Subject: Driverless reach truck for long goods, 3 t

Hello,

We equip the warehouses of timber, panel and profile merchants with driverless fleets. Their packs are long and lie across the forks, and the aisles are too narrow to turn in. We need a driverless reach truck that travels lengthwise, sideways and diagonally. We expect to take 60 a year, spread over several sites.

It must carry 3,000 kg with the load's centre 600 mm ahead of the fork face. It must also carry packs up to 2,000 mm deep that weigh up to 1,800 kg. It sets them on racks up to 2,700 mm high, and on the floor in front of itself. Packs must lean back by at least 3° on the move. EN 13698-1 pallets are picked up from their 800 mm side.

With the forks drawn in, the truck may measure 3,700 mm along the forks, 2,500 mm across and 2,800 mm high. With the forks at full height, nothing may stand above 4,700 mm. Empty, it may weigh 7,200 kg.

Fully loaded it should drive at 0.8 m/s, also on 2% ramps, and work for three hours between charges. The halls are dry with smooth concrete floors, and people walk in the aisles, so ISO 3691-4 applies. A technician must be able to move the truck by hand control.

The charging stations exist already: 48 V, 150 A. They touch two flat contacts on the truck's right side, one above the other, each 290 x 48 mm and 108 mm apart between centres. The midpoint is 448 mm above the floor.

We understand that you run a general engineering works with machining, printing, sheet metal, welding and painting. Outside suppliers do your castings, mouldings, extrusions, forgings and heat treatment, and sell you drives and hydraulics.

Regards

## Design

**What the load asks of the truck**

1. **Two load cases rule.** These are 3,000 kg drawn in, and 3,000 kg reached out. Reached out, the load's centre lies 830 mm ahead of the front axle: 3,000 × 0.83 = 2.5 t·m. The deep pack gives 1,800 × 1.23 = 2.2 t·m, so it does not govern. I budget 6,500 kg for the truck; my piece weights add up to 5,690 kg. From these I estimate 5.4 t on the rear wheel drawn in and 1.7 t reached out, to be checked on scales.

2. **The mast rolls between two legs.** A counterbalanced truck with 2,200 mm forks has 1,500 mm left for everything else. With its body's centre 500 mm behind the axle and the load 750 mm ahead, it needs 3,000 × 0.75 / 0.5 = 4.5 t merely to balance. Scissor-type reaching forks on a fixed mast would load that mast with 3,000 × (0.6 + 1.65) = 6.8 t·m. A moving mast keeps the load close to its rails. Long packs are lifted over the 410 mm high legs before the mast draws in.

3. **One driven wheel at the rear, twin free wheels in each leg, all steered ±95°.** That gives every direction of travel. Driven wheels in the legs lose: only 110 mm lie between the 300 mm tyre and the leg's top, too little for an upright motor.

**Reaching past its own legs**

4. **Travel 1,650 mm.** It brings the fork faces 60 mm ahead of the leg tips and 3 mm ahead of the front scanners' brackets.

5. **Rollers of 149 mm in rolled channels, 200 x 70 x 25.** Front and rear rollers stand 675 mm apart. Each front one bears (3,000 × 1,460 + 1,830 × about 700) / 675 / 2 × 9.81 = 41 kN. On 40.5 mm of flat tread the track sees 0.418·√(41,000 × 210,000 / (40.5 × 74.5)) = 706 MPa. My limit for S355 is 800 MPa. The channel is let into the leg's web, which keeps the welds off the tracks. Eccentric preload rollers take out the play.

6. **A three-stage double-acting cylinder.** Its pins are 785 mm apart when drawn in, so no single stage can give 1,650 mm. The rollers press on the rails with 2 × (41 + 17) = 116 kN in all, so rolling 4,830 kg up a 2% ramp takes 116 × 0.03 + 47 × 0.02 = 4.4 kN; the weakest stage pulls 1,021 mm² × 18 MPa = 18 kN. Pushing, the 90 mm bore would give 115 kN at 180 bar against a jammed load, and bend the lugs. Reaching out must therefore be relieved at 100 bar, or 64 kN, by a valve of its own, which isn't in the model yet.

**Lifting from under 2,800 mm**

7. **Two mast stages, with chains that double the travel.** A single stage for 3,000 mm would stand higher than the 2,800 mm allowed. Two 60 mm cylinders stand behind the outer rails. They lift (2 × 3,590 + 440) × 9.81 = 75 kN, which needs 132 bar on 5,655 mm². At 100 mm/s on the forks the pump delivers 17 L/min.

8. **Forks 150 x 50 x 2,200 on ISO 2328 class 3 bars.** Each sees 1,500 × 9.81 × 600 / 62,500 = 141 MPa, so I buy them forged and tempered. Notches 370 mm apart suit the pallet's 800 mm side. A second pair, 1,200 mm long with the same hooks, drop and tip sensors, is to come with each truck for pallets and packs up to 1,200 mm deep: the long forks' tips would stand 2,200 − 1,200 = 1,000 mm out beyond a pallet, and could push or lift goods behind it off the rack.

9. **The fork frame tilts 2° down and 4° up.** Load and forks turn it with about 27 kN·m. The cylinder works 279 mm below the pivot and needs 97 kN, or 123 bar on its 100 mm bore.

**Driving and turning on the spot**

10. **Rear steering.** Scrubbing the 160 mm tyre takes about 0.8 × 53 kN × 0.16 / 4 = 1.7 kN·m. A 1.5 kW servo gearmotor at 542:1 gives 2.2, and 3.5 at peak, through a toothed slewing ring.

11. **Front steering.** A crossed-roller ring only 28 mm high replaces a kingpin, for want of height. Each pair of wheels carries up to 34 kN, and its scrub takes 0.8 × 34 × 0.085 / 4 = 0.58 kN·m. A 750 W right-angle gearmotor lying in the leg gives 0.95 at 498:1.

12. **Traction.** 9,500 kg on a 2% ramp needs 93 kN × (0.02 + 0.02) = 3.7 kN. The drive gives 950 N·m / 0.191 m = 5.0 kN at 1.0 m/s, from a 5.5 kW motor at 30:1.

**Energy, signals and people**

13. **A lithium iron phosphate battery, 48 V, 300 Ah.** It stands in the right wing behind the charging plate. The oil tank and three steel slabs stand on the left, and a fourth slab under the deck.

14. **Five safety scanners, a contact bumper, stop buttons and a sounder** watch for people and warn them. Each leg tip has a scanner of its own: from one tip alone, a lowered pack or the reached-out forks can hide a person at the other. Two force-guided relays in series cut the main contactors and every valve, so a stop also ends lowering. A pendant moves the truck by hand.

15. **Lines.** Four hoses and two cables run to the mast in an energy chain 2,280 mm long; full reach draws 2,070. The tilt hoses go on over a pulley in the mast head. The front steering cables lie inside the legs.

**Making sixty a year**

- Frame, trolley and carriage: laser- or flame-cut plate, welded. Sixty a year pay for no casting patterns. Bearing seats are faced or bored after welding, because welding moves them.
- Rails: mast section, sawn, and drilled for the mast, with the tracks masked for painting.
- Hoods and rear door: 2 and 3 mm sheet, cut, bent where needed and welded.
- Hubs, axles, pins: turned. Gears: turned, hobbed, hardened and tempered.
- Charging block: milled acetal. Pendant case and holster: printed PA12.
- Bought: motors, gearbox, cylinders, bearings, chains, forks, battery, valves, sensors, electronics.

**Putting it together, and getting back in**

1. Weld, machine and paint the frame.
2. Fit the wheel forks, wheels and steering cassettes from below.
3. Bolt in the slab under the deck, then the gearbox with its wheel. Lower the motors in through the rear door opening, and pin the reach cylinder to the rear wall.
4. Build the mast complete, with carriage, forks and backrest. Roll it into the rails and pin the cylinder.
5. Fit panels, battery, slabs and tank, then column and control box.
6. Fit hoods, poles, overrun stops, door, leg tips, bumpers and scanners.

For service, the door hangs on two hooks while its screws are out. The hoods then pull off sideways, clear of the battery and tank, and a hatch under each leg opens to the steering motor. To change the forks, a technician lifts them clear of the legs, unplugs their tip sensors, takes off the backrest with its four screws, and slides the forks off the bars' ends on a hoist: a long one weighs 167 kg, a short one 167 − 59 = 108 kg. The new length is then set in the vehicle controller.

**Check against the brief**

- 3,000 kg at 600 mm: drives and reach rollers sufficient by calculation; the mast's rollers, the top ones only 88 mm across, still to be calculated; stability with the mast raised to be tested.
- 2,000 mm packs: length met, forks 2,200 mm; at 1,800 kg they tip the truck less than 3,000 kg does, with the same test open.
- Pallets: not met until the second pair of forks is drawn; it is set by hand to 370 mm apart. The pallet is 1,200 mm deep from its 800 mm side, so 1,200 − 1,200 = 0 mm of fork stands out beyond it. Packs deeper than 1,200 mm need the long forks, and 2,200 mm of free depth in the rack; a truck can't take both kinds of load without a change of forks, and the buyer must be asked whether that suits a driverless fleet. The model still lacks the second pair.
- Racks at 2,700 mm: met, blade top at 3,055 mm.
- Floor in front: to be tested. The margin to the scanners' brackets is 3 mm, and a welded frame may use it up, so the travel must grow by the frame's tolerance, still to be worked out. Until then packs should be picked up clear of the fork heels, and stability tested with the load's centre that much beyond 600 mm.
- Lean back 3°: met, 4°.
- Size: met, 3,288 x 2,251 x 2,500 mm. With a pack just over the legs the mast stands 2,490 + (410 − 55) / 2 = 2,668 mm high, still under 2,800. Full height: met, 4,201 mm with the forks tilted up; a level pack may be 4,700 − 3,055 = 1,645 mm high, so the buyer's tallest is to be asked for.
- Mass: 6,500 kg budgeted; to be weighed.
- Speed and ramp: met by calculation, 1.0 m/s.
- Sideways and diagonal travel: met, every wheel steers ±95°.
- Hand control: met, by the pendant.
- Three hours: to be tested. 80% of 14.4 kWh allows an average of 3.8 kW.
- Charging contacts: sizes and heights met. They lie 27 mm inside the bumper's outer edge, so the stations' reach is to be tested; if it falls short, the charging block must grow thicker. Whether their 48 V, 150 A charge suits a lithium iron phosphate battery is to be cleared up with their maker.
- ISO 3691-4: to be tested. Both leg tips have a scanner, whose middle lies 1,916 − 1,905 = 11 mm ahead of the leg's end, so each sees its own side of the forks. A long pack, lowered ahead of both, still hides what lies beyond it; how the truck may then move must be laid down in the risk assessment before release, and tested with all else.
- Cost: not costed.

Weak spots, of which the first and last stay open:

- The twin wheels have no rocker, so on a bad floor one of a pair carries more. How much, against the tyre's rating, is to be worked out from the halls' flatness.
- The forks need a special drop of 177 mm, so stock forks do not fit.
- If the truck reaches its full 6,500 kg with the same balance, the rear wheel bears about 6 t. The drive's maker must confirm that load, or the wheel must be wider.

design.py (build123d, millimetres) builds the pieces and their assembly, and ends with product, the parts list, where each made piece names the folder of its shop programs. Part 1 of 7:

FILE: design.py
"""Driverless multidirectional reach truck, 3 t. X runs along the forks, Y to the truck's left, Z up from the floor."""

import functools
import math
from collections import namedtuple

from build123d import *


RIGHT, LEFT = SIDES = (-1, 1)
UP, DOWN, AHEAD, BACK = (0, 0, 1), (0, 0, -1), (1, 0, 0), (-1, 0, 0)


def ring_of(count, circle, first=0.0):
    """Places evenly spaced on a pitch circle."""
    turns = [math.radians(first + 360 * k / count) for k in range(count)]
    return [(circle / 2 * math.cos(a), circle / 2 * math.sin(a)) for a in turns]


def corners_of(along, across, u=0.0, v=0.0):
    """Four places on a rectangle about (u, v)."""
    return [(u + a * along / 2, v + b * across / 2) for a in SIDES for b in SIDES]


def about(centre, places):
    return [(centre[0] + u, centre[1] + v) for u, v in places]


# Threads and screws
PITCH = {3: 0.5, 4: 0.7, 5: 0.8, 6: 1.0, 8: 1.25, 10: 1.5, 12: 1.75, 16: 2.0, 20: 2.5, 24: 3.0}
CLEAR = {3: 3.4, 4: 4.5, 5: 5.5, 6: 6.6, 8: 9, 10: 11, 12: 13.5, 16: 17.5, 20: 22, 24: 26}
CAP_HEAD = {3: 5.5, 4: 7, 5: 8.5, 6: 10, 8: 13, 10: 16, 12: 18, 16: 24, 20: 30}  # ISO 4762
BUTTON_HEAD = {5: 9.5, 6: 10.5, 8: 14, 10: 17.5}  # ISO 7380
SUNK_HEAD = 2.24  # ISO 10642, times the thread
HEXAGON = {8: (13, 6.8), 12: (18, 10.8), 20: (30, 18)}  # ISO 4032, across flats and high

# Stock
SHEET, GUARD, THIN, SKIN, WEB, PLATE, SLAB, BLOCK = 2, 3, 6, 10, 20, 25, 40, 50
SKIN_BEND = 15
FACING = 1.5  # taken off a welded plate, where a bearing sits on it

# Rear body; the frame's plates are dimensioned from the truck's datum
BELLY, BODY_TOP, WING_TOP = 60, 590, 692
BODY_FRONT, BODY_REAR, BODY_HALF = -10, -660, 1070
FLANK_REAR, CORNER_Y, REAR_HALF = -535, 915, 800
INNER_REAR, INNER_FRONT = BODY_REAR + PLATE, BODY_FRONT - BLOCK
WING_FLOOR, BAY_HALF = 75, 230
WING_Z = BELLY + WING_FLOOR
TOWER_IN, TOWER_TOP, TOWER_FRONT, TOWER_LID_HALF = 478, 1360, -285, 530
TOWER_OUT = TOWER_IN + PLATE
TOWER_KNEE = [(-190, 880), (TOWER_FRONT, 1000)]  # the front wall steps out round the motors
TOWER_WINDOW = (-340, -220, 530, 680)  # a cable way
REAR_WINDOWS = {RIGHT: (-610, -400, 530, 770), LEFT: (-610, -500, 530, 680)}  # the power cables pass on the right
HOSE_WAY = (-580, -430)  # the suction hose and the reach cylinder's two pass under the deck here
HOIST_THREAD, HOIST_BOSS = 24, 50  # four sockets for swivel hoist rings of 4 t, two behind the centre of gravity and two ahead of it
TOWER_HOIST, LEG_HOIST = (-490, TOWER_IN - HOIST_BOSS / 2), (1420, 645)
DECK_Z, DECK_FRONT = 480, TOWER_KNEE[0][0]
DECK_TOP = DECK_Z + PLATE
APRON_HALF, APRON_FOOT, APRON_SCREWS = 360, 100, [(y, 492.5) for y in (-300, 0, 300)]
DOOR_SCREWS = [(TOWER_IN + PLATE / 2, z) for z in (680, 980, 1280)]
DOOR_VENT, DOOR_VENTS = (160, 8), [(y, z + 22 * k) for y in (-300, -100, 100, 300) for z in (660, 1140) for k in range(5)]
DOOR_PEG, DOOR_HOOK, HOOK_Y = (-640, 1310), (18, 14), TOWER_IN - 9  # the throat's width and depth
HANDLES, HANDLE_PITCH = [(s * 420, 945) for s in SIDES], 120
LEG_CABLE_HOLE, LEG_CABLE_D = (700, 300), 80

# Hoods: the outer face across the truck as (y, z, inner bend radius)
HOOD = [(BODY_HALF, BODY_TOP), (BODY_HALF, 660, 30), (858, 1034, 30), (728, 1048, 30), (600, TOWER_TOP, 18), (TOWER_OUT, TOWER_TOP)]
BROW_FOOT, BROW_X, BROW_BEND = 1066, -278, 20
CLEAT, CLEAT_T = (TOWER_OUT, TOWER_OUT + 42, 740, 970), 12
HOOD_SCREWS = [(526, 780), (526, 930)]
FAN_AT, FAN_D, FAN_T, FAN_PITCH = (-400, -400), 116, 38, 105
PUCK_AT = (-545, -435)

# Legs
LEG_OUT, LEG_TOP, LEG_TIP, LEG_ROOT, NECK_Y = 970, 410, 1905, 55, 915
LEG_INSIDE = LEG_TOP - SKIN
WEB_Y, RAIL_REAR, RAIL_END = 580, -600, 1885
RAIL, RAIL_Z, RAIL_FIT = (200, 70, 25), 225, 0.4  # a rolled mast channel, let into the web
RAIL_Y = WEB_Y + PLATE - RAIL[1]
TRACK_LOW, TRACK_HIGH = (RAIL_Z + s * (RAIL[0] / 2 - RAIL[2]) for s in SIDES)
RAIL_FOOT, RAIL_TOP = (RAIL_Z + s * RAIL[0] / 2 for s in SIDES)
LEG_FLOOR, BULKHEAD_X, BULKHEAD_TOP = 30, 1540, 280
ARCH = [(1553, BELLY), (1607, 295, 12), (1790, 295)]
TIP_SEAM, TIP_CORNER_Y, TIP_IN, TIP_HEM = 1790, 865, 565, 292
TIP_SHIN = [(680, TIP_HEM), (631, 65, 12)]
TIP_SCREWS = [(WEB_Y + PLATE / 2, z) for z in (92, 362)]
HEAD_REAR, HEAD_Z = 1270, LEG_INSIDE - PLATE
HATCH = (1030, 1530, 660, 900)
HATCH_SCREWS = [(x, y) for x in (1070, 1490) for y in (640, 920)]
STOP_AT, STOP_BLOCK, STOP_BOLT, STOP_BOLT_X = (1794, 85), (32, 60, 80), (518, 110), 1766.5
HOME_SWITCH, HOME_SCREWS, HOME_LEAD = (BODY_FRONT, 16, 498, 562, 22), [(-3, 553), (9, 553)], (535, 421)
HOME_FLAG = (BODY_FRONT, 30, LEG_TOP - 4)  # rear, front and top; it leaves the switch after about 25 of reach

# Front steering but for wheels and fork
KING_X, KING_Y, STEER_RANGE = 1735, 780, 95
WHEEL_D, WHEEL_W, WHEEL_OFFSET, HUB_D, HUB_DISH = 300, 85, 47.5, 240, (210, 190, 33)
WHEEL_BEARING, HUB_SHOULDER, HUB_GROOVE = (50, 110, 44.4), 98, (114, 4.15)  # 3310-2RS, DIN 472
AXLE_HEAD, AXLE_GAP, AXLE_PINS, AXLE_THREAD, AXLE_RELIEF = (84, 12), 2, ring_of(2, 56), 20, 16.4
AXLE_CAP, CAP_SCREWS, CAP_SEAT = (96, 12), ring_of(4, 76), 18
SPACER_D, SPACER_BORE, RIM_PLAY, TYRE_PRESS, BEARING_PRESS = 62, 50.3, 1, 0.2, 0.03
PACK_HALF = WHEEL_OFFSET + WHEEL_BEARING[2] / 2
HUB_FLANGE, TYRE_RING, RING_SCREWS = (248, 3), 4, ring_of(6, 225)
CHEEK_Y, CHEEK_TOP, CHEEK_FOOT, CHEEK_R, CHEEK_BORE = 97, 88, (62, 82), 66, 62
CROWN_Z, CROWN_D, CROWN_BORE = 307, 316, 166
MODULE, BACKLASH, FACE, LEAD_IN = 5, 0.3, 30, 0.8
GEAR_TEETH, IDLER_TEETH, PINION_TEETH, RING_TEETH = 56, 24, 18, 78
GEAR_Z, GEAR_HUB, GEAR_SPIGOT, GEAR_BORE, GEAR_RELIEF = CROWN_Z + PLATE, (250, 5), 5, 156, (195, 2)
TEETH_Z = GEAR_Z + GEAR_HUB[1]
SLEW, SLEW_SPLIT, SLEW_Z, SLEW_BORE = (115, 240, 28), 178, 342, 8.6  # crossed roller ring RU178G
SLEW_INNER, SLEW_OUTER = ring_of(12, 139), ring_of(12, 217, 15)
SEAT_D, SEAT_SPIGOT, SEAT_BORE = 162, 8, 75
HEAD_SEAT, CROWN_SEAT = SEAT_D + 4, GEAR_HUB[0] + 4  # faced after welding
HEAD_CLAMPS, CROWN_CLAMPS = ring_of(4, 210, 45), ring_of(4, 290)  # screws hold the plates down here while they are faced
IDLER_X = -MODULE * (GEAR_TEETH + IDLER_TEETH) / 2
PINION_X = IDLER_X - MODULE * (IDLER_TEETH + PINION_TEETH) / 2
IDLER_PIN, IDLER_SPIGOT, IDLER_HEAD, IDLER_BUSH = 30, (24, 18), (44, 5), (38, 50)
CASSETTE, CASSETTE_Z = (-420, -170, 112), GEAR_Z - WEB
POSTS, POST_D = [(x, s * 90) for x in (-395, -230) for s in SIDES], 36
DOWELS, DOWEL, DOWEL_FIT = [(PINION_X, s * 95) for s in SIDES], (12, 85), 0.015  # m6; they locate the cassette, and so the mesh
KEEPERS, KEEPER = about((-15, 0), DOWELS), (8.4, 24, 2)  # a wide washer laps over each dowel's end
Output = namedtuple("Output", "flange pilot screws thread shaft spline shoulder face")  # of a steering gearmotor; ISO 14 splines, centred on the shaft's minor diameter
LEG_OUTPUT = Output(120, 105, corners_of(96, 96), 8, 32, (38, 6), TEETH_Z - CASSETTE_Z, FACE)  # 8 x 32 x 38
REAR_OUTPUT = Output(142, 130, corners_of(116, 116), 10, 36, (42, 7), 30, 36)  # 8 x 36 x 42
SPLINES, SPLINE_CREST, PINION_WASHER = 8, 0.4, (13.5, 44, 4)
PILOT_FIT, SHAFT_FIT = 0.05, 0.02
SPLINE_PLAY = 0.1  # on the flanks: the sliding fit of ISO 14, H11 on d10

# Drive unit
DRIVE_X, DRIVE_WHEEL_D, DRIVE_WHEEL_W = -420, 382, 160  # wide enough for the 5.4 t that it bears with the load drawn in
DRIVE_AXLE_Z, CASE_TOP, COUNTER_Y = DRIVE_WHEEL_D / 2, 435, 105
RING_BORE, RING_SPLIT, RING_TOP, RING_TRACK, RING_PILOT = 280, 334, 476, (342, 448, 460), 2
RING_INNER, RING_OUTER = ring_of(8, 306, 22.5), ring_of(8, 356, 22.5)
MOTOR_SCREWS, MOTOR_TOP, BRAKE_SCREWS = ring_of(4, 246, 45), 800, ring_of(3, 160, 90)
WHEEL_BOLTS = ring_of(6, 130)
STEER_MOTOR_AT, STEER_MOTOR_HIGH = (DRIVE_X, -MODULE * (RING_TEETH + PINION_TEETH) / 2), 417
DECK_WINDOW, PANEL_T = (-330, -250, 350, 450), 8
PUMP_AT, PUMP_HOLE, PUMP_SCREWS, PUMP_FLANGE = (-470, 325), 160, ring_of(4, 216, 45), 246

# Rollers on stub shafts
STUB_D, STUB_COLLAR, STUB_SPIGOT, STUB_HOLE, STUB_SEAT, STUB_END = 60, (72, 7), (24.8, 12), 25, 28, 41
STUB_GROOVE = (57, 2.15)  # DIN 471
ROLLER_W, REACH_ROLLER_D, MAST_ROLLER_D, TOP_ROLLER_D, FOLLOWER_D = 37.5, 149, 124.4, 88.4, 52
REACH_TREAD, TREAD_EDGES = (3, 47), (1.5, 2)
FOLLOWER_COLLAR, FOLLOWER_STUD, FOLLOWER_W = (24, 18), (20, 41), 24  # cam follower KRE52, set by its eccentric collar
SIDE_POCKET, SIDE_ROLLER, SIDE_HOLDER, SIDE_SPINDLE, SIDE_PIN = (44, 30), (32, 20), (4, 33), (12, 22), (5, 7, 15)
ROLLER_ROOM, MAST_PLAY, REACH_ROOM, REACH_PLAY = 47, 0.25, 49, 1  # from a stub's plate to the rail's web, and what its side roller is set to leave
PIN_D, PIN_HEAD, PIN_SCREW, LUG_GAP = 25, (52, 6), [(0, 19)], 34
LUG_SPAN, PIN_FITS = LUG_GAP + 2 * WEB, (0.04, -0.06)

# Reach trolley but for its front roller
REACH = 1650  # brings the forks' faces ahead of the legs and their scanners
TROLLEY_OUT = WEB_Y - REACH_ROOM
TROLLEY_IN = TROLLEY_OUT - PLATE
TROLLEY_REAR, TROLLEY_FRONT, TROLLEY_BACK, TROLLEY_TOP, MAST_FOOT, BASE_FRONT = -620, 205, -165, 385, 110, 165
STOP_NOTCH = (105, 478, RAIL_FOOT + 5)  # the trolley's front corners pass over the overrun stops: the face that meets the bolt, the inner edge, the top
REACH_ROLLERS = [(130, TRACK_LOW + REACH_ROLLER_D / 2), (-545, TRACK_HIGH - REACH_ROLLER_D / 2)]
FOLLOWERS = [(0, TRACK_HIGH - FOLLOWER_D / 2), (-425, TRACK_LOW + FOLLOWER_D / 2)]
RAM_Y, RAM_Z, RAM_PINS, RAM_HOLE, LUG_R = 430, 225, (-600, 185), 116, 30
RAM_D, RAM_STEPS, RAM_STROKE = 102, [(90, 80), (70, 60), (50, 32)], REACH / 3  # bore and rod of each stage
RAM_LENGTH, PORT_BLOCK, PORT_PITCH, RAM_PORT = RAM_PINS[1] - RAM_PINS[0], (30, 80, 70), 40, (17, 14)  # the ports are G3/8
RAM_NOSE, TRANSFER = RAM_LENGTH - LUG_R - 2 - PORT_BLOCK[0], (110, 6)
GALLERIES = {"out": (5.5, 12), "in": (-8, 7)}  # along the rod: how far off its axis, and how wide
SADDLE_Z = TROLLEY_TOP - SLAB

# Mast
LIFT = 3000
CHANNEL = (175, 70, 25)
OUTER_X, INNER_X, INNER_BACK, MAST_TOP, INNER_FOOT = 52.5, 92.5, 270, 2490, 120
OUTER_BACK = INNER_BACK + ROLLER_ROOM + CHANNEL[2]
OUTER_REAR, OUTER_FRONT, INNER_HEEL = OUTER_X - CHANNEL[0] / 2, OUTER_X + CHANNEL[0] / 2, INNER_X - CHANNEL[0] / 2
ROLLER_PLAY = CHANNEL[0] - 2 * CHANNEL[2] - MAST_ROLLER_D  # each roller bears on the flange that the load presses it to
J_BAR, J_FOOT, FOOT_ROLLER = (20, 45), 300, (OUTER_X - ROLLER_PLAY / 2, 200)
TOP_ROLLER = (INNER_HEEL + J_BAR[0] + TOP_ROLLER_D / 2 + 0.1, 2430)
ECCENTRIC, TOP_BOLT = 1.5, 20  # the top roller's hub is turned on its bolt until the roller bears
WEAR_PAD, WEAR_PAD_Z, WEAR_PITCH = (14.6, 40, 90), 2360, 50
SIDE_PAD, SIDE_PAD_AT, SHIM = (40, 46), (89, 2330), 0.8
TOP_STOP, TOP_STOP_SCREWS = (75, 150, MAST_TOP - 40, MAST_TOP), [(x, MAST_TOP - 20) for x in (95, 130)]
TIE_REAR, CAP_Z, CAP_FRONT, CAP_T = -160, (2420, 2500), 45, 15
CHAIN_TIE_Z, CHAIN_TIE_T, CHAIN_TIE_REAR, TIE_FRONT, TIE_STRAP, TIE_LAP = 2088, 60, -175, -26, 40, 50
CHAIN_TIE_TOP, ANCHOR_BOLT, HOSE_NOTCH = CHAIN_TIE_Z + CHAIN_TIE_T, 95, (60, 12)
INNER_TIES, INNER_TIE, INNER_TIE_HALF = (130, 1630), 110, 265
MAST_HEAD_Z, MAST_HEAD = MAST_TOP - BLOCK, [(75, 150), (INNER_HEEL, 150), (INNER_HEEL, 265), (-42, 265), (-42, 332), (-125, 332)]
GUSSET = [(185, MAST_HEAD_Z), (185, 2330), (235, 2235), (INNER_TIE_HALF, 2235), (INNER_TIE_HALF, MAST_HEAD_Z)]
JACK_AT, JACK_D, JACK_TOP, JACK_GLAND, JACK_PISTON = (-75, 295), 75, 2160, 50, 50
JACK_FLOOR, JACK_PORT, PORT_FACE, PORT_THREAD = 450, 425, 34.5, (18, 12)
BURST_VALVE, BURST_SPIGOT = (28, 38), (21.5, 20)
SHEAVE_AT, SHEAVE_D, CHAIN_D, EAR_Y, EAR = (30, 2325), 150, 22, 42, (-75, 75, 2275)
CHAIN_Y = EAR_Y + SLAB + STUB_COLLAR[1] + ROLLER_W / 2
CHAIN_REAR, CHAIN_FRONT = (SHEAVE_AT[0] + s * (SHEAVE_D + CHAIN_D) / 2 for s in SIDES)
PULLEY_D, PULLEY_RIM, PULLEY_FLANGE, TILT_HOSE = 160, 184, 3, 11
HOSE_Y = -(EAR_Y - STUB_COLLAR[1] - ROLLER_W / 2)
PIPES, CLIP_Z, CLIP_REACH = [(58, 30, 620, 2400), (120, 22, 840, 2380)], (900, 2115), 14  # x, diameter, foot, top
DUCT, DUCT_FOOT, DUCT_TOPS, DUCT_SCREWS = (20, 140, 495), 400, (1930, 2005), [(80, z) for z in (560, 1130, 1700)]
LEAD_Y, LEAD_D, LEAD_CLIPS, LEAD_PITCH, LEAK_Z, LEAK_HOLE = 323, 10, (1596, 1873), 26, 2030, 6
CAP_WEB = 35
LOWERING_AT, LOWERING_PITCH = (-55, -410), 70
WIRE_AT, WIRE_PITCH, WIRE_Z, WIRE_OUTLET = (-110, 170), 84, 36, 48

# The energy chain from the tower to the mast's duct
LOOP_Y, LOOP_START, LOOP_SHELF, LOOP_FOOT, LOOP_R = 418, 1245, 1820, 450, 100
LINK, LINK_BAND, LINK_ROOM = (93, 35), 8, 25
LOOP_BRACKET, LOOP_FLANGE, LOOP_SCREWS, LOOP_WINDOW = 60, (70, 8), corners_of(72, 52), (82, 25)
LOOP_REAR = TOWER_FRONT + LOOP_BRACKET + LOOP_R
LOOP_FRONT = LOOP_REAR + 2 * LOOP_R
LOOP_LINES = {"lift": (28, 16), "tilt out": (12, TILT_HOSE), "tilt in": (-2, TILT_HOSE), "drain": (-14, 8), "scanner": (-24, 6), "encoders": (-33, 6)}  # place across the chain, and diameter

# Carriage and forks
CARRIAGE_OUT = INNER_BACK - CHANNEL[2] - ROLLER_ROOM
CARRIAGE_IN = CARRIAGE_OUT - PLATE
CARRIAGE = [(46, 160, 20), (195, 160, 10), (195, 860), (165, 1000, 10), (46, 1000, 20)]
CARRIAGE_ROLLERS, BRIDGE = [(INNER_X - ROLLER_PLAY / 2, 210), (INNER_X + ROLLER_PLAY / 2, 880)], (145, 855, 930)
ANCHOR_Z, SILL_Z, CARRIAGE_DEPTH = 500, 250, (10, 165)
PIVOT, PIVOT_D, PIVOT_HEAD, PIVOT_GROOVE = (105, 624), 60, (68, 6), STUB_GROOVE
PIVOT_BUSH, PIVOT_EAR, PIVOT_T, PIVOT_BOSS, NIPPLE = 65, 50, 30, 90, 6
SHIM_PACK, END_PLAY = 3, 0.5  # DIN 988 rings, made up from 0 to 6 on assembly to suit the welded plates
PIVOT_GRIP = 2 * PLATE + PIVOT_T + 2 * (SHIM_PACK + END_PLAY)
TILT, TILT_Z, TILT_PINS, TILT_EYE, TILT_VALVE = (-2, 4), 345, (48, 208), 30, (41, 106, 40, 100)
TILT_PIN_D, TILT_HEAD, TILT_GROOVE, TILT_ACCESS = 40, (48, 6), (37.5, 1.85), 52  # DIN 471
Clevis = namedtuple("Clevis", "eye gap rib")  # of a tilt pin: the width of the cylinder's eye, the room between the ribs, and their thickness
BARREL_CLEVIS, ROD_CLEVIS = Clevis(120, 124, PLATE), Clevis(60, 64, WEB)
CARRIAGE_RIB = (130, 385, 75)  # its front edge, up to a height, and at the top, where it leaves room for the anchor's nut
TILT_SENSOR, TILT_SENSOR_AT, TILT_SENSOR_PITCH = (60, 60, 25), (90, 470), 80
BAR_X, BAR_HALF, BAR_TOP, BAR_SPAN, BARS = 215, 390, 690, 508, (120, 110)  # ISO 2328 class 3
BAR_FACE, BAR_FOOT = BAR_X + BLOCK, BAR_TOP - BAR_SPAN
BAR_GAP = (BAR_FOOT + BARS[1], BAR_TOP - BARS[0])
LIP, LIP_SLOPE, LIP_ROOT, NOTCH = (21.5, 21), math.tan(math.radians(20)), 4, (19, 18)
NOTCHES = sorted({s * y for s in SIDES for y in (0, 135, 185, 270)})  # 185 suits the 800 side of an EN 13698-1 pallet
FACE_X, LIP_CHAMFER, FACE_RIB, FACE_RIB_Y = 240, 1.5, 25, 165
FORK_W, FORK_T, FORK_L, FORK_Y, FORK_Z, FORK_TOP = 150, 50, 2200, NOTCHES[-1], 5, 760
FORK_HEEL, FORK_TAPER, FORK_NOSE = 25, (600, 16), (70, 35)
FORK_DROP = BAR_FOOT - FORK_Z  # between the 76 of ISO 2328 type A and the 203 of type B: the forks are ordered with their hooks welded on for it
HOOK_T, HOOK_PLAY, CLAW, LOWER_HOOK = 45, 0.5, 17, 40
HOOK_ROOM = 0.8  # under the lower bar, so that the fork always hangs on its upper hook
FORK_GROOVE, TIP_SENSOR, TIP_SENSOR_AT, TIP_SENSOR_SCREWS = 6, (80, 40, 22), (2450, -30), [(-8, 0), (16, 0)]
LOCK_PIN, LOCK_THREAD, LOCK_BACK = 18, (24, 30), 13
REST_HALF, REST_Z, REST_MID, REST_X, REST_BAR, REST_BENDS = 470, (580, 1190), 853, 232, (50, 10), (55, 35)
REST_RODS, REST_ROD, REST_STRUT = [165 * k for k in range(-2, 3)], (40, 8), 640
REST_POST, REST_POST_T, REST_BOLTS = (215, 282, 470), 12, [(BAR_X + BLOCK / 2, z) for z in (495, 545)]
EYE_AT, EYE_PITCH, EYE_LEAD_Z = (0, 316), 44, 304

# Column, control box and sensors
COLUMN_X, COLUMN, COLUMN_WALL, COLUMN_TOP, COLUMN_HOLE_Z = -500, 100, 8, 2310, 1470
COLUMN_FOOT, COLUMN_SCREWS, COLUMN_BORE = 180, corners_of(145, 145), 76
COLUMN_CAP = 240
PORT_D, LEAD_HOLE, GROMMET = 25, 12, (1.5, 2)  # a grommet's wall and flange
COLUMN_REAR, COLUMN_Z = COLUMN_X - COLUMN / 2, TOWER_TOP + 2 * SKIN
BOX_REAR, BOX_HALF, BOX_Z, BOX_BEND, BOX_LIP, BOX_T = -765, 335, (1600, 2020), 24, 30, 5
BOX_SCREWS, BOX_PORTS, COVER_SCREWS = corners_of(56, 320, 0, 1810), [(0, 1690 + 40 * k) for k in range(7)], [(-571, y) for y in (-200, 200)]
BOX_PLAY, BOX_SEAL = 2, (20, 3)  # the cover hangs on the upper lip; foam fills the play under the lower one
LOCK_AT, AERIAL_AT, GLANDS = (-655, 1887), (-600, -245), [(-640, -290), (-600, -250)]
SCREEN_AT, SCREEN = (0, 1830), (240, 160)
SOUNDER_AT, SOUNDER, SOUNDER_STEM, SOUNDER_HOLE = (295, 1800), (65, 30), (22, 30), 22.5  # in an IEC 60947-5-1 mounting hole, behind the mast
COMPUTER_AT, PLC_AT, SAFETY_AT, RADIO_AT, BOARD_AT = (185, 1900), (185, 1710), (-130, 1900), (-250, 1900), (-130, 1720)
CONTROLLERS = {COMPUTER_AT: (200, 120, 60), PLC_AT: (150, 110, 70), SAFETY_AT: (130, 110, 100), RADIO_AT: (70, 110, 45)}
CONTROL_PITCH, BOARD, BOARD_HOLES, STANDOFF = 150, (160, 100, 1.6), [*corners_of(150, 90), (15, -30), (-25, 45)], 12
BOARD_SEATS = [(BOARD_AT[0] - u, BOARD_AT[1] + v) for u, v in BOARD_HOLES]
BOARD_TERMINALS = {"supply": (60, -40), "controllers": (42, -40), "valves": (-18, -40), "brake": (-36, -40), "contactors": (-56, -40), "safety": (-3, 42)}
BRACKET_REAR, BRACKET_FRONT, BRACKET_Z, BRACKET_T = -760, -490, (2217, 2350), 4
BRACKET_EYE, BRACKET_SCREWS = (-655, 2283, 125, 76, -20), [(-520, 2255), (-520, 2290)]
LIDAR_X, LIDAR_PITCH, LAMP_X = -665, 48, -605
HEAD_PORT, LAMP_PORT = (0, BRACKET_Z[0] + 45), (LAMP_X + 28, 0)
PENDANT_AT, PENDANT, PENDANT_LEAN, PENDANT_WALL, PENDANT_RIM = (-490, -300, 1740), (92, 120, 180), 12, 4, 12
GRIP, HOLSTER, HOLSTER_SCREWS = (36, 50, 90), (50, 64, -12, -124, -70), (-28, -56)
PENDANT_LEAD, HOLSTER_FLARE, GRIP_CHAMFER = 40, (4, 8), 2
PENDANT_STOP, PENDANT_LAMP, PENDANT_KEYS, PENDANT_SCREWS = (-25, 140), (25, 140), corners_of(50, 48, 0, 68), corners_of(92, 152, 0, 90)
POLE_AT, POLE_D, POLE_WALL, POLE_TOP = (100, 878), 45, 3, 1120
POLE_FOOT, POLE_SCREWS, POLE_BORE, POLE_PLATE, STOP_BOX, STOP_PITCH = (84, 8), corners_of(60, 60), 24, 5, (95, 50, 33), 70
SCANNER_Z, SCANNER_PITCH, SCANNER_BODY, SCANNER_PLUG, SHELF_HALF = 180, 60, 80, 25, 42
SCANNER_OFF, SCANNER_U = {RIGHT: 56, LEFT: 104}, {RIGHT: 33, LEFT: 77}  # on the rear corners: the right one stands proud of the flank, the left one of flank and rear wall
TIP_SCANNER, SCANNER_ARM_TOP, TIP_LEAD = (20, 38, 205), 340, (110, 350)  # along a tip's corner face, off it and high: it stands ahead of the tyres, and looks across to the other leg
BAY_SCANNER, BAY_ARM_FOOT, BAY_LEAD = (220, 0, 160), 75, (-85, 54)  # under the carriage, it looks ahead between the legs
SCANNER_LEAD_Z, SCANNER_LEAD_U, BUMPER_LEAD = SCANNER_Z - SCANNER_PLUG, {RIGHT: 60, LEFT: SCANNER_U[LEFT]}, (-612, 170, 78)
BUMPER, BUMPER_REAR, BUMPER_BEND = (55, 35), -715, 95
BUMPER_SCREWS = [(-60, BODY_HALF + 18), (-560, BODY_HALF + 18), (BUMPER_REAR - 18, 800), (BUMPER_REAR - 18, 80)]
CARRIER_SCREWS = [(-120, 1010), (-470, 1010), (-590, 850), (-590, 320)]
CHARGER_AT, CHARGER, CHARGER_RIM, CHARGER_SLOPE = (-303, 448), (420, 214, 20), 5, 30
CHARGE_BAR, CHARGE_PITCH, CHARGE_SCREW, CHARGER_SCREW = (290, 48, 8), 108, 128, 120
LIMITER = (11, 10, 15.5, 1.5)  # a flanged sleeve under each screw of the block
TERMINAL_D = 14  # a brass sleeve carries the current from each bar through the block
DOCK_EYES, DOCK_EYE, DOCK_PITCH = [(-382, 299), (-224, 299)], 38, 64

# Supply and hydraulics
BAY_AT, BAY, BAY_TOP = (-355, 802), (460, 360), 740
BAY_STOP, BAY_LEAD_IN, BAY_PLAY, BAY_STOPS = (12, 40, 15), (6, 25), 4, (-90, 140)
TIE_RODS, TIE_ROD, CLAMP_BAR, BATTERY_PITCH = (-242, 242), 670, (540, 50, 12), 380  # the battery's lifting threads take two screws of the bar
WEIGHT, WEIGHT_COUNT, WEIGHT_NOTCH = (540, 360, 100), 3, (30, 42)
WEIGHT_CORNER, DRAIN_NOTCH = (90, 110), (85, 55)  # ways for the scanner's lead and the drain hose
BAY_WEIGHT, BAY_WEIGHT_Y, BAY_WEIGHT_BOLTS = (420, 310, 200), -335, (-540, -300)
TANK_Z = WING_Z + WEIGHT_COUNT * WEIGHT[2]
FILTER_AT, FILLER_AT, SUCTION_AT, TANK_PORTS = (120, -100), (-130, -100), (-115, 45), (64, 30, 32)
FILTER_PITCH, SPIGOT, STRAINER, STRAINER_THREAD = 96, (25, 25), (50, 75), (27, 15)
CLEANING_AT, CLEANING_HOLE, CLEANING_COVER, GASKET, GASKET_SQUEEZE = (0, 100), (200, 100), (240, 140), 2, 0.4
CLEANING_SCREWS = [(x, s * 60) for x in (-110, 0, 110) for s in SIDES]
LEVEL_AT, DRAIN_AT, DRAIN_D, DRAIN_Z, TANK_THREAD = (-20, -100), (-205, -150), 16, 220, 20
DRAIN_VALVE_AT = (BAY_AT[1] + DRAIN_AT[1], DRAIN_Z)
VALVE_AT, VALVE_SCREWS = (-440, 930), corners_of(220, 90)
POWER_PANEL, POWER_SCREWS, POWER_PITCH = (-630, -170, 790, 1230), corners_of(430, 410, -400, 1010), 110
FUSE_AT, CONVERTER_FUSE_AT, MINUS_AT, FIRST_AT, SECOND_AT, PLUS_AT, CONVERTER_AT, CHARGE_FUSE_AT, PRECHARGE_AT = SWITCHGEAR = [(x, z) for z in (860, 990, 1120) for x in (-560, -400, -240)]
CONTACTORS_AT = [FIRST_AT, SECOND_AT, PLUS_AT, MINUS_AT]  # two in series for the drives, and one for each charging bar
MAIN_FUSE, BRANCH_FUSE, CONTACTOR, ISOLATOR, CONVERTER, PRECHARGE = (44, 36), (26, 26), (80, 64), (70, 50), (90, 130, 60), (70, 50, 30)
SERVO_FUSE_AT, ISOLATOR_AT, KNOB = (-150, 1052), (-380, 548), (48, 55)
DRIVE_PANEL, DRIVE_SCREWS = (-450, 320, 1030, 1310), corners_of(740, 250, -65, 1170)
INVERTERS_AT, INVERTER_SCREWS = [(10, 1180), (195, 1180)], corners_of(140, 200)
SERVOS_AT, SERVO, SERVO_PITCH = [(y, 1180) for y in (-365, -255, -145)], (100, 140, 45), 170
SERVO_TERMINALS = {"motor": (-15, -52, 26), "encoder": (12, -52, 12),  # across, up and diameter; supply and bus have a way in and a way on
                   **{f"{row} {way}": (y, z, d) for row, z, d in (("plus", -15, 16), ("minus", 15, 16), ("bus", 48, 12)) for way, y in (("in", 25), ("on", -25))}}
LEG_PLUGS, REAR_PLUGS = (-225, -268), (-20, 20)  # a gearmotor's power and encoder plugs, from its output


# Sketch and feature helpers


def at_x(x):
    """Sketch plane with (y, z), facing ahead."""
    return Plane((x, 0, 0), (0, 1, 0), AHEAD)


def at_y(y):
    """Sketch plane with (x, z), facing right."""
    return Plane((0, y, 0), AHEAD, (0, -1, 0))


def at_z(z):
    return Plane.XY.offset(z)


def outline(*corners, on=Plane.XY):
    """A face through corners (u, v), or (u, v, radius) where they are rounded."""
    points, runs = [Vector(c[0], c[1]) for c in corners], []
    for k, (corner, here) in enumerate(zip(corners, points)):
        if len(corner) < 3 or not corner[2]:
            runs.append([here])
            continue
        back, onward = (points[k - 1] - here).normalized(), (points[(k + 1) % len(points)] - here).normalized()
        half = math.acos(back.dot(onward)) / 2
        reach, rise = corner[2] / math.tan(half), corner[2] / math.sin(half) - corner[2]
        runs.append([here + back * reach, here + (back + onward).normalized() * rise, here + onward * reach])
    edges = []
    for run, following in zip(runs, runs[1:] + runs[:1]):
        if len(run) == 3:
            edges.append(Edge.make_three_point_arc(*run))
        if (following[0] - run[-1]).length > 1e-6:
            edges.append(Edge.make_line(run[-1], following[0]))
    face = Face(Wire(edges))
    return on * (face if face.normal_at().Z > 0 else -face)


def panel(u0, u1, v0, v1, radius=0, on=Plane.XY):
    return outline((u0, v0, radius), (u1, v0, radius), (u1, v1, radius), (u0, v1, radius), on=on)


def centred(size, at=(0, 0), radius=0, on=Plane.XY):
    return panel(at[0] - size[0] / 2, at[0] + size[0] / 2, at[1] - size[1] / 2, at[1] + size[1] / 2, radius, on)


def both_sides(half):
    """The corners of one half, and their mirror image across v = 0."""
    return [*half, *[(c[0], -c[1], *c[2:]) for c in reversed(half)]]


def faces_of(path, t):
    """Both faces of a sheet that lies to the left of a path whose corners give the inner bend radius."""
    points = [Vector(c[0], c[1]) for c in path]
    ways = [(b - a).normalized() for a, b in zip(points, points[1:])]
    near, far = [], []
    for corner, here, before, after in zip(path, points, ways[:1] + ways, ways + ways[-1:]):
        shift = Vector(-before.Y - after.Y, before.X + after.X) * (t / (1 + before.dot(after)))
        radii = (corner[2] + t, corner[2])[:: 1 if before.cross(after).Z > 0 else -1] if len(corner) > 2 else (0, 0)
        near.append((here.X, here.Y, radii[0]))
        far.append((here.X + shift.X, here.Y + shift.Y, radii[1]))
    return near, far


def strip(path, t, on=Plane.XY):
    """The section of a bent sheet."""
    near, far = faces_of(path, t)
    return outline(*near, *reversed(far), on=on)


def section(*corners):
    """Half the section of a round piece, from (diameter, z) or (diameter, z, radius)."""
    return outline(*[(c[0] / 2, *c[1:]) for c in corners], on=Plane.XZ)


def teeth(count, on=Plane.XY):
    """An involute spur gear, 20 degrees, with a tooth on +u and the root fillet that the hob leaves."""
    pitch, angle, step, nose = MODULE * count / 2, math.radians(20), 2 * math.pi / count, 0.2 * MODULE
    base, tip, deep = pitch * math.cos(angle), pitch + MODULE, 1.25 * MODULE - nose
    corner = math.pi * MODULE / 4 + BACKLASH / 2 - deep * math.tan(angle) - nose / math.cos(angle)

    def involute(r):
        roll = math.acos(base / r)
        return r, (math.pi * MODULE / 2 - BACKLASH) / (2 * pitch) + math.tan(angle) - angle - math.tan(roll) + roll

    def trochoid(slope):
        down = deep + nose * math.sin(slope)
        along = down / math.tan(slope)
        return math.hypot(along, pitch - down), step / 2 - (corner - deep / math.tan(slope)) / pitch - math.atan2(along, pitch - down)

    def point(r, a):
        return Vector(r * math.cos(a), r * math.sin(a))

    start = trochoid(angle)[0] + 0.3
    flank = [involute(start + (tip - start) * (k / 5) ** 1.5) for k in range(6)]
    root, edges = [*[trochoid(math.radians(slope)) for slope in (90, 60, 42, 31, 25)], flank[0]], []
    for mid in (k * step for k in range(count)):
        edges += [Edge.make_spline([point(r, mid + s * a) for r, a in curve]) for s in SIDES for curve in (root, flank)]
        edges.append(Edge.make_three_point_arc(*[point(tip, mid + s * flank[-1][1]) for s in (-1, 0, 1)]))
        edges.append(Edge.make_three_point_arc(*[point(root[0][0], mid + a) for a in (root[0][1], step / 2, step - root[0][1])]))
    return on * Face(Wire(edges))


def boss(places, d, z0, z1, on=Plane.XY, mode=Mode.ADD):
    """Round features from z0 to z1 along the plane's normal."""
    with Locations(*[on.location * Pos(u, v, (z0 + z1) / 2) for u, v in places]):
        Cylinder(d / 2, abs(z1 - z0), mode=mode)


def cut(face, depth=None):
    """A window through the piece, or a pocket below the face."""
    extrude(face, -depth if depth else 3000, both=not depth, mode=Mode.SUBTRACT)


def drill(places, d, on=Plane.XY, depth=None, sink=None):
    """Holes through the piece, or to a depth below the plane; sink is a 90 degree countersink's diameter."""
    boss(places, d, *((-depth, 0) if depth else (-3000, 3000)), on, Mode.SUBTRACT)
    if sink:
        with Locations(*[on.location * Pos(u, v, -(sink - d) / 4) for u, v in places]):
            Cone(d / 2, sink / 2, (sink - d) / 2, mode=Mode.SUBTRACT)


def tap(places, d, depth, on):
    """Blind threads below the plane; the tap drill goes three pitches deeper."""
    drill(places, d, on, depth)
    drill(places, round(d - PITCH[d] + 0.01, 1), on, depth + 3 * PITCH[d])


def pair(pitch, at=(0, 0)):
    return [(at[0] + s * pitch / 2, at[1]) for s in SIDES]


def upright_pair(pitch, at=(0, 0)):
    return [(at[0], at[1] + s * pitch / 2) for s in SIDES]


def facing(point, way, x_dir=None):
    """A plane at a point, with its normal along a way."""
    way = Vector(way)
    return Plane(point, x_dir or (AHEAD if abs(way.X) < 1e-9 else Vector(UP).cross(way)), way)


def handed(side):
    """Left pieces are drawn; a right one is their mirror image."""
    if side == RIGHT:
        mirror(about=Plane.XZ, mode=Mode.REPLACE)


ORIGIN = [(0, 0)]
CORNER_WAY = Vector(FLANK_REAR - BODY_REAR, BODY_HALF - CORNER_Y).normalized()
CORNER_LENGTH = math.hypot(FLANK_REAR - BODY_REAR, BODY_HALF - CORNER_Y)
CORNER = Plane((FLANK_REAR, BODY_HALF, 0), -CORNER_WAY, (-CORNER_WAY.Y, CORNER_WAY.X, 0))  # the left rear corner face
TIP_WAY = Vector(LEG_TIP - TIP_SEAM, TIP_CORNER_Y - LEG_OUT).normalized()
TIP_BOLT = Plane(((TIP_SEAM + LEG_TIP) / 2, (LEG_OUT + TIP_CORNER_Y) / 2, HEAD_Z + PLATE / 2), -TIP_WAY, (-TIP_WAY.Y, TIP_WAY.X, 0))
TIP_CORNER = Plane((LEG_TIP, TIP_CORNER_Y, 0), -TIP_WAY, TIP_BOLT.z_dir)  # the left tip's corner face, with u to the rear and v up
JACK_SEAT = facing((-PORT_FACE, 0, JACK_PORT - MAST_FOOT), BACK)  # a lift cylinder's port
FORK_TIP, TAPER_WAY = BAR_FACE + FORK_T + FORK_L, Vector(FORK_TAPER[0], 0, FORK_T - FORK_TAPER[1]).normalized()
NOSE_Z = FORK_Z + (TIP_SENSOR_AT[0] - FORK_TIP + FORK_TAPER[0]) * TAPER_WAY.Z / TAPER_WAY.X
NOSE = Plane((*TIP_SENSOR_AT, NOSE_Z), TAPER_WAY, (TAPER_WAY.Z, 0, -TAPER_WAY.X))  # the tip sensor's seat under a fork


# Frame


def make_rear_wall():
    with BuildPart() as wall:
        extrude(panel(-REAR_HALF, REAR_HALF, BELLY, BODY_TOP), PLATE)
        drill(pair(2 * BUMPER_LEAD[1], (0, BUMPER_LEAD[2])), 12)
        drill([ISOLATOR_AT], KNOB[0] + 3)
        tap(pair(POWER_PITCH, ISOLATOR_AT), 5, 10, at_z(PLATE))
        drill([DRAIN_VALVE_AT], TANK_THREAD)
    return wall.part


def make_front_wall():
    with BuildPart() as wall:
        extrude(outline((WEB_Y + PLATE, BELLY), (BODY_HALF - SKIN, BELLY), (BODY_HALF - SKIN, BODY_TOP), (TOWER_IN, WING_TOP), (TOWER_IN, LEG_TOP), (WEB_Y + PLATE, LEG_TOP)), BLOCK)
        drill([LEG_CABLE_HOLE], LEG_CABLE_D)
        drill([HOME_LEAD], 8)
    return wall.part


def make_flank(side):
    """Each flank carries a rear scanner, the right one also the charging plate and the docking sensors."""
    with BuildPart() as flank:
        path = [(BODY_FRONT, BODY_HALF), (FLANK_REAR, BODY_HALF, SKIN_BEND), (BODY_REAR, CORNER_Y, SKIN_BEND), (BODY_REAR, REAR_HALF)]
        extrude(strip(path, SKIN, at_z(BELLY)), BODY_TOP - BELLY)
        if side == RIGHT:
            inside = at_y(BODY_HALF - SKIN)
            cut(centred((70, CHARGE_PITCH + 50), CHARGER_AT, 15, inside), SKIN)  # for the terminals
            drill(pair(2 * CHARGER_SCREW, CHARGER_AT), 8, inside, SKIN)
            for eye in DOCK_EYES:
                cut(centred((DOCK_EYE + 1, DOCK_EYE + 1), eye, 5, inside), SKIN)
                tap(pair(DOCK_PITCH, eye), 4, 6.2, inside)
        drill([(SCANNER_LEAD_U[side], SCANNER_LEAD_Z)], 24, CORNER, SKIN)
        handed(side)
    return flank.part


def make_wing_floor(side):
    with BuildPart() as floor:
        edge = BODY_HALF - SKIN
        extrude(outline((INNER_REAR, WEB_Y + PLATE), (INNER_FRONT, WEB_Y + PLATE), (INNER_FRONT, edge), (FLANK_REAR + SKIN, edge), (INNER_REAR, CORNER_Y + SKIN)), WING_FLOOR)
        tap([(BAY_AT[0] + x, BAY_AT[1]) for x in TIE_RODS], 12, 30, at_z(WING_FLOOR))
        tap([(x, -y) for x, y in CARRIER_SCREWS[:3]], 10, 20, facing((0, 0, 0), DOWN))
        handed(side)
    return floor.part


def make_bay_floor(side):
    with BuildPart() as floor:
        extrude(panel(INNER_REAR, DECK_FRONT, BAY_HALF, WEB_Y), BLOCK)
        tap([(x, -y) for x, y in CARRIER_SCREWS[3:]], 10, 20, facing((0, 0, 0), DOWN))
        if side == RIGHT:
            drill([(x, -BAY_WEIGHT_Y) for x in BAY_WEIGHT_BOLTS], CLEAR[20])
        handed(side)
    return floor.part


def make_tower_side(side):
    """The right one carries the power panel, the left one the valve block."""
    with BuildPart() as plate:
        rear = BODY_REAR + SHEET
        extrude(outline((INNER_REAR, LEG_TOP), (INNER_FRONT, LEG_TOP), (INNER_FRONT, WING_TOP), (BODY_FRONT, WING_TOP), (BODY_FRONT, BROW_FOOT, BROW_BEND),
                        (BROW_X, TOWER_TOP), (rear, TOWER_TOP), (rear, BODY_TOP), (INNER_REAR, BODY_TOP)), PLATE)
        for window in (TOWER_WINDOW, REAR_WINDOWS[side]):
            cut(panel(*window, 25))
        drill([DOOR_PEG], 10)
        if side == LEFT:
            cut(panel(*HOSE_WAY, LEG_TOP, DECK_Z))
        drill(POWER_SCREWS if side == RIGHT else about(VALVE_AT, VALVE_SCREWS), 8)
        for _, z in DOOR_SCREWS:
            tap(ORIGIN, 8, 20, facing((rear, z, PLATE / 2), BACK))
    return plate.part


def make_tower_front():
    with BuildPart() as wall:
        (knee_x, knee_z), shoulder = TOWER_KNEE
        path = [(knee_x, DECK_TOP), (knee_x, knee_z, SKIN_BEND), (*shoulder, SKIN_BEND), (TOWER_FRONT, TOWER_TOP)]
        extrude(strip(path, SKIN, at_y(0)), TOWER_IN, both=True)
        cut(centred(LOOP_WINDOW, (LOOP_Y, LOOP_START), 5, at_x(TOWER_FRONT)), SKIN)
        drill(about((LOOP_Y, LOOP_START), LOOP_SCREWS), 6, at_x(TOWER_FRONT), SKIN)
        drill(DRIVE_SCREWS, 8, at_x(TOWER_FRONT), SKIN)
    return wall.part


def make_tower_lid():
    with BuildPart() as lid:
        extrude(panel(BODY_REAR, TOWER_FRONT, -TOWER_LID_HALF, TOWER_LID_HALF, 5), SKIN)
        drill([(COLUMN_X, 0)], COLUMN_BORE)
        drill(about((COLUMN_X, 0), COLUMN_SCREWS), 10)
        for x in range(-45, 46, 15):  # the fan's grille
            cut(centred((8, 2 * math.sqrt((FAN_D / 2) ** 2 - x**2) - 4), (FAN_AT[0] + x, FAN_AT[1]), 4))
        drill(about(FAN_AT, corners_of(FAN_PITCH, FAN_PITCH)), 4)
        drill([PUCK_AT], 16)
        drill(both_sides([TOWER_HOIST]), CLEAR[HOIST_THREAD])
    return lid.part


def make_hoist_boss():
    """Welded in the corner between the tower's side and its lid, on which the hoist ring sits."""
    with BuildPart() as socket:
        extrude(centred((HOIST_BOSS, HOIST_BOSS)), -SLAB)
        drill(ORIGIN, HOIST_THREAD)
    return socket.part


def make_hoist_plug():
    """Bought: it keeps a hoist ring's socket shut, flush with the skin; z = 0 is the face under the skin."""
    with BuildPart() as plug:
        head = CLEAR[HOIST_THREAD] - 0.5
        revolve(section((0, -12), (HOIST_THREAD - 2, -12), (HOIST_THREAD, -11), (HOIST_THREAD, 0), (head, 0), (head, SKIN), (0, SKIN)), Axis.Z)
        extrude(hexagon(8, SKIN), -6, mode=Mode.SUBTRACT)
    return plug.part

def make_drive_deck():
    """The slewing bearing's recess and the steering motor's seat are machined together, after welding."""
    with BuildPart() as deck:
        extrude(panel(INNER_REAR, DECK_FRONT, -TOWER_IN, TOWER_IN), PLATE)
        drill([(DRIVE_X, 0)], RING_BORE)
        drill(about((DRIVE_X, 0), RING_INNER), CLEAR[12])
        drill(ORIGIN, RING_SPLIT, facing((DRIVE_X, 0, 0), DOWN), RING_PILOT)
        drill([STEER_MOTOR_AT], REAR_OUTPUT.pilot + PILOT_FIT)
        drill(about(STEER_MOTOR_AT, REAR_OUTPUT.screws), REAR_OUTPUT.thread)
        cut(centred((2 * (RAM_PINS[0] - INNER_REAR) + PIN_HEAD[0] + 10, PIN_HEAD[0] + 10), (INNER_REAR, RAM_Y), 15))  # the reach cylinder's pin goes in and comes out here
        drill([PUMP_AT], PUMP_HOLE)
        drill(about(PUMP_AT, PUMP_SCREWS), 10)
        cut(panel(*DECK_WINDOW, 20))
        drill(upright_pair(2 * BUMPER_LEAD[1], (BUMPER_LEAD[0], 0)), 16)
        for y, _ in APRON_SCREWS:
            tap(ORIGIN, 8, 16, facing((DECK_FRONT, y, PLATE / 2), AHEAD))
    return deck.part


def make_apron():
    """Guards the drive wheel and the steering teeth."""
    with BuildPart() as apron:
        extrude(panel(-APRON_HALF, APRON_HALF, APRON_FOOT, DECK_TOP, 8), GUARD)
        drill(APRON_SCREWS, CLEAR[8])
    return apron.part


def make_hood_cleat():
    with BuildPart() as cleat:
        extrude(panel(*CLEAT), CLEAT_T)
        drill(HOOD_SCREWS, 6)
    return cleat.part


def make_leg_web():
    """Runs from the rear wall to the tip, with the reach rail let into it so that the welds lie outside the track."""
    with BuildPart() as web:
        extrude(panel(INNER_REAR, LEG_TIP - THIN, BELLY, LEG_INSIDE), PLATE)
        cut(centred((RAIL_END - RAIL_REAR + RAIL_FIT, RAIL[0] + RAIL_FIT), ((RAIL_REAR + RAIL_END) / 2, RAIL_Z)))
        drill([STOP_AT], 16)
        for _, z in TIP_SCREWS:
            tap(ORIGIN, 8, 20, facing((LEG_TIP - THIN, z, PLATE / 2), AHEAD))
    return web.part


def channel(size):
    """A rolled rail's section, with its back on the axis."""
    half, high, wall = size[0] / 2, size[1], size[2]
    return outline((-half, 0), (half, 0), (half, high), (half - wall, high), (half - wall, wall), (wall - half, wall), (wall - half, high), (-half, high))


def make_reach_rail():
    """Both tracks are rolled in one section."""
    with BuildPart() as rail:
        extrude(channel(RAIL), RAIL_END - RAIL_REAR)
    return rail.part


def make_rail_filler():
    """Backs the rail's upper flange against the leg's top."""
    with BuildPart() as filler:
        extrude(centred((WEB_Y - RAIL_Y, LEG_INSIDE - RAIL_TOP), on=at_x(0)), RAIL_END - RAIL_REAR)
    return filler.part


def make_leg_skin(side):
    with BuildPart() as skin:
        crease = LEG_OUT - SKIN - SKIN_BEND
        extrude(strip([(LEG_OUT, BELLY), (LEG_OUT, LEG_TOP, SKIN_BEND), (RAIL_Y, LEG_TOP)], SKIN, at_x(BODY_FRONT)), LEG_TIP - BODY_FRONT)
        cut(panel(BODY_FRONT, LEG_ROOT, NECK_Y, LEG_OUT))
        cut(outline((TIP_SEAM, LEG_OUT), (TIP_SEAM, crease), (TIP_SEAM + (crease - LEG_OUT) * TIP_WAY.X / TIP_WAY.Y, crease), (LEG_TIP, TIP_CORNER_Y), (LEG_TIP, LEG_OUT)))
        cut(panel(RAIL_END, LEG_TIP, RAIL_Y, TIP_IN))
        cut(outline(*ARCH, (TIP_SEAM, BELLY), on=at_y(LEG_OUT - SKIN)), SKIN)
        drill([POLE_AT], POLE_D, at_z(LEG_TOP), SKIN)
        drill(about(POLE_AT, POLE_SCREWS), 8, at_z(LEG_TOP), SKIN)
        drill([LEG_HOIST], CLEAR[HOIST_THREAD], at_z(LEG_TOP), SKIN)
        if side == RIGHT:
            drill(HOME_SCREWS, 4, at_z(LEG_TOP), SKIN)
        handed(side)
    return skin.part


def make_leg_floor():
    with BuildPart() as floor:
        edge, end = LEG_OUT - SKIN, BULKHEAD_X + SKIN
        extrude(outline((BODY_FRONT, WEB_Y + PLATE), (end, WEB_Y + PLATE), (end, edge), (LEG_ROOT, edge), (LEG_ROOT, NECK_Y), (BODY_FRONT, NECK_Y)), LEG_FLOOR)
        cut(panel(*HATCH, 20))
        drill(HATCH_SCREWS, 8)
    return floor.part


def make_leg_neck():
    with BuildPart() as neck:
        extrude(panel(BODY_FRONT, LEG_ROOT, BELLY + LEG_FLOOR, LEG_INSIDE), SKIN)
    return neck.part


def make_leg_root():
    with BuildPart() as root:
        edge = LEG_OUT - SKIN
        extrude(outline((NECK_Y - SKIN, BELLY + LEG_FLOOR), (edge, BELLY + LEG_FLOOR), (edge, LEG_INSIDE, SKIN_BEND + 1), (NECK_Y - SKIN, LEG_INSIDE)), SKIN)
    return root.part


def make_bulkhead():
    with BuildPart() as bulkhead:
        extrude(panel(WEB_Y + PLATE, LEG_OUT - SKIN, BELLY + LEG_FLOOR, BULKHEAD_TOP), SKIN)
    return bulkhead.part


def make_leg_head(side):
    """Carries the slewing ring, on a seat that is faced after welding, and the steering cassette; drawn about the kingpin."""
    with BuildPart() as head:
        inner, outer, front = WEB_Y + PLATE - KING_Y, LEG_OUT - SKIN - SKIN_BEND - KING_Y, LEG_TIP - THIN - KING_X
        seat = TIP_BOLT.origin - TIP_BOLT.z_dir * THIN - Vector(KING_X, KING_Y, HEAD_Z)
        extrude(outline((HEAD_REAR - KING_X, inner), (front, inner), (front, seat.Y + (front - seat.X) * TIP_WAY.Y / TIP_WAY.X, 10),
                        (seat.X + (outer - seat.Y) * TIP_WAY.X / TIP_WAY.Y, outer), (HEAD_REAR - KING_X, outer)), PLATE)
        drill(ORIGIN, SLEW[0])
        drill(ORIGIN, HEAD_SEAT, facing((0, 0, 0), DOWN), FACING)
        drill(SLEW_INNER, 8)
        drill(HEAD_CLAMPS, CLEAR[6])
        drill([(LEG_HOIST[0] - KING_X, LEG_HOIST[1] - KING_Y)], HOIST_THREAD)
        drill(POSTS, 16)
        drill(DOWELS, DOWEL[0])
        cut(centred((90, 50), (PINION_X - 20, 0), 25))
        tap(ORIGIN, 10, 18, facing(seat, TIP_BOLT.z_dir))
        handed(side)
    return head.part


def make_hatch():
    with BuildPart() as hatch:
        extrude(panel(HATCH[0] - 10, HATCH[1] + 10, HATCH[2] - 35, HATCH[3] + 35, 10), GUARD)
        drill(HATCH_SCREWS, CLEAR[8])
    return hatch.part


def make_tip_cover(side):
    with BuildPart() as cover:
        seam = Vector(TIP_SEAM, LEG_OUT) + TIP_WAY * 8
        foot = TIP_SHIN[1][1]
        extrude(strip([(LEG_TIP, TIP_IN), (LEG_TIP, TIP_CORNER_Y, 8), (seam.X, seam.Y)], THIN, at_z(TIP_HEM)), LEG_INSIDE - TIP_HEM)
        extrude(outline((TIP_IN, TIP_HEM), *TIP_SHIN, (TIP_IN, foot, 12), on=at_x(LEG_TIP)), -THIN)
        drill(TIP_SCREWS, CLEAR[8], at_x(LEG_TIP), THIN)
        drill(ORIGIN, CLEAR[10], TIP_BOLT, THIN)
        drill([TIP_LEAD], LEAD_HOLE, TIP_CORNER, THIN)
        handed(side)
    return cover.part


def make_overrun_stop():
    """Its bolt stops the trolley if the cylinder is unpinned; y = 0 lies under the rail, z = 0 on the web."""
    with BuildPart() as stop:
        wide, high, reach = STOP_BLOCK
        extrude(panel(-wide / 2, wide / 2, -high, 0), reach)
        drill([(0, STOP_AT[1] - RAIL_FOOT)], CLEAR[16])
        drill([(STOP_BOLT[1] - RAIL_FOOT, WEB_Y - STOP_BOLT[0])], 12, at_x(0))
    return stop.part


def make_home_switch():
    """Bought: it senses the flag on the trolley's side plate when the mast is drawn in."""
    with BuildPart() as switch:
        rear, front, inner, outer, high = HOME_SWITCH
        extrude(panel(rear, front, -outer, -inner, 3, at_z(LEG_TOP)), high)
        drill([(x, -y) for x, y in HOME_SCREWS], CLEAR[4])
    return switch.part


def make_wing_weight():
    with BuildPart() as weight:
        x, y, t = WEIGHT[0] / 2, WEIGHT[1] / 2, WEIGHT[2]
        extrude(outline((DRAIN_NOTCH[0] - x, -y), (x, -y), (x, y), (WEIGHT_CORNER[0] - x, y), (-x, y - WEIGHT_CORNER[1]), (-x, DRAIN_NOTCH[1] - y), (DRAIN_NOTCH[0] - x, DRAIN_NOTCH[1] - y, 10)), t)
        for s in SIDES:
            cut(centred((2 * WEIGHT_NOTCH[1], WEIGHT_NOTCH[0]), (s * x, 0), WEIGHT_NOTCH[0] / 2))
    return weight.part
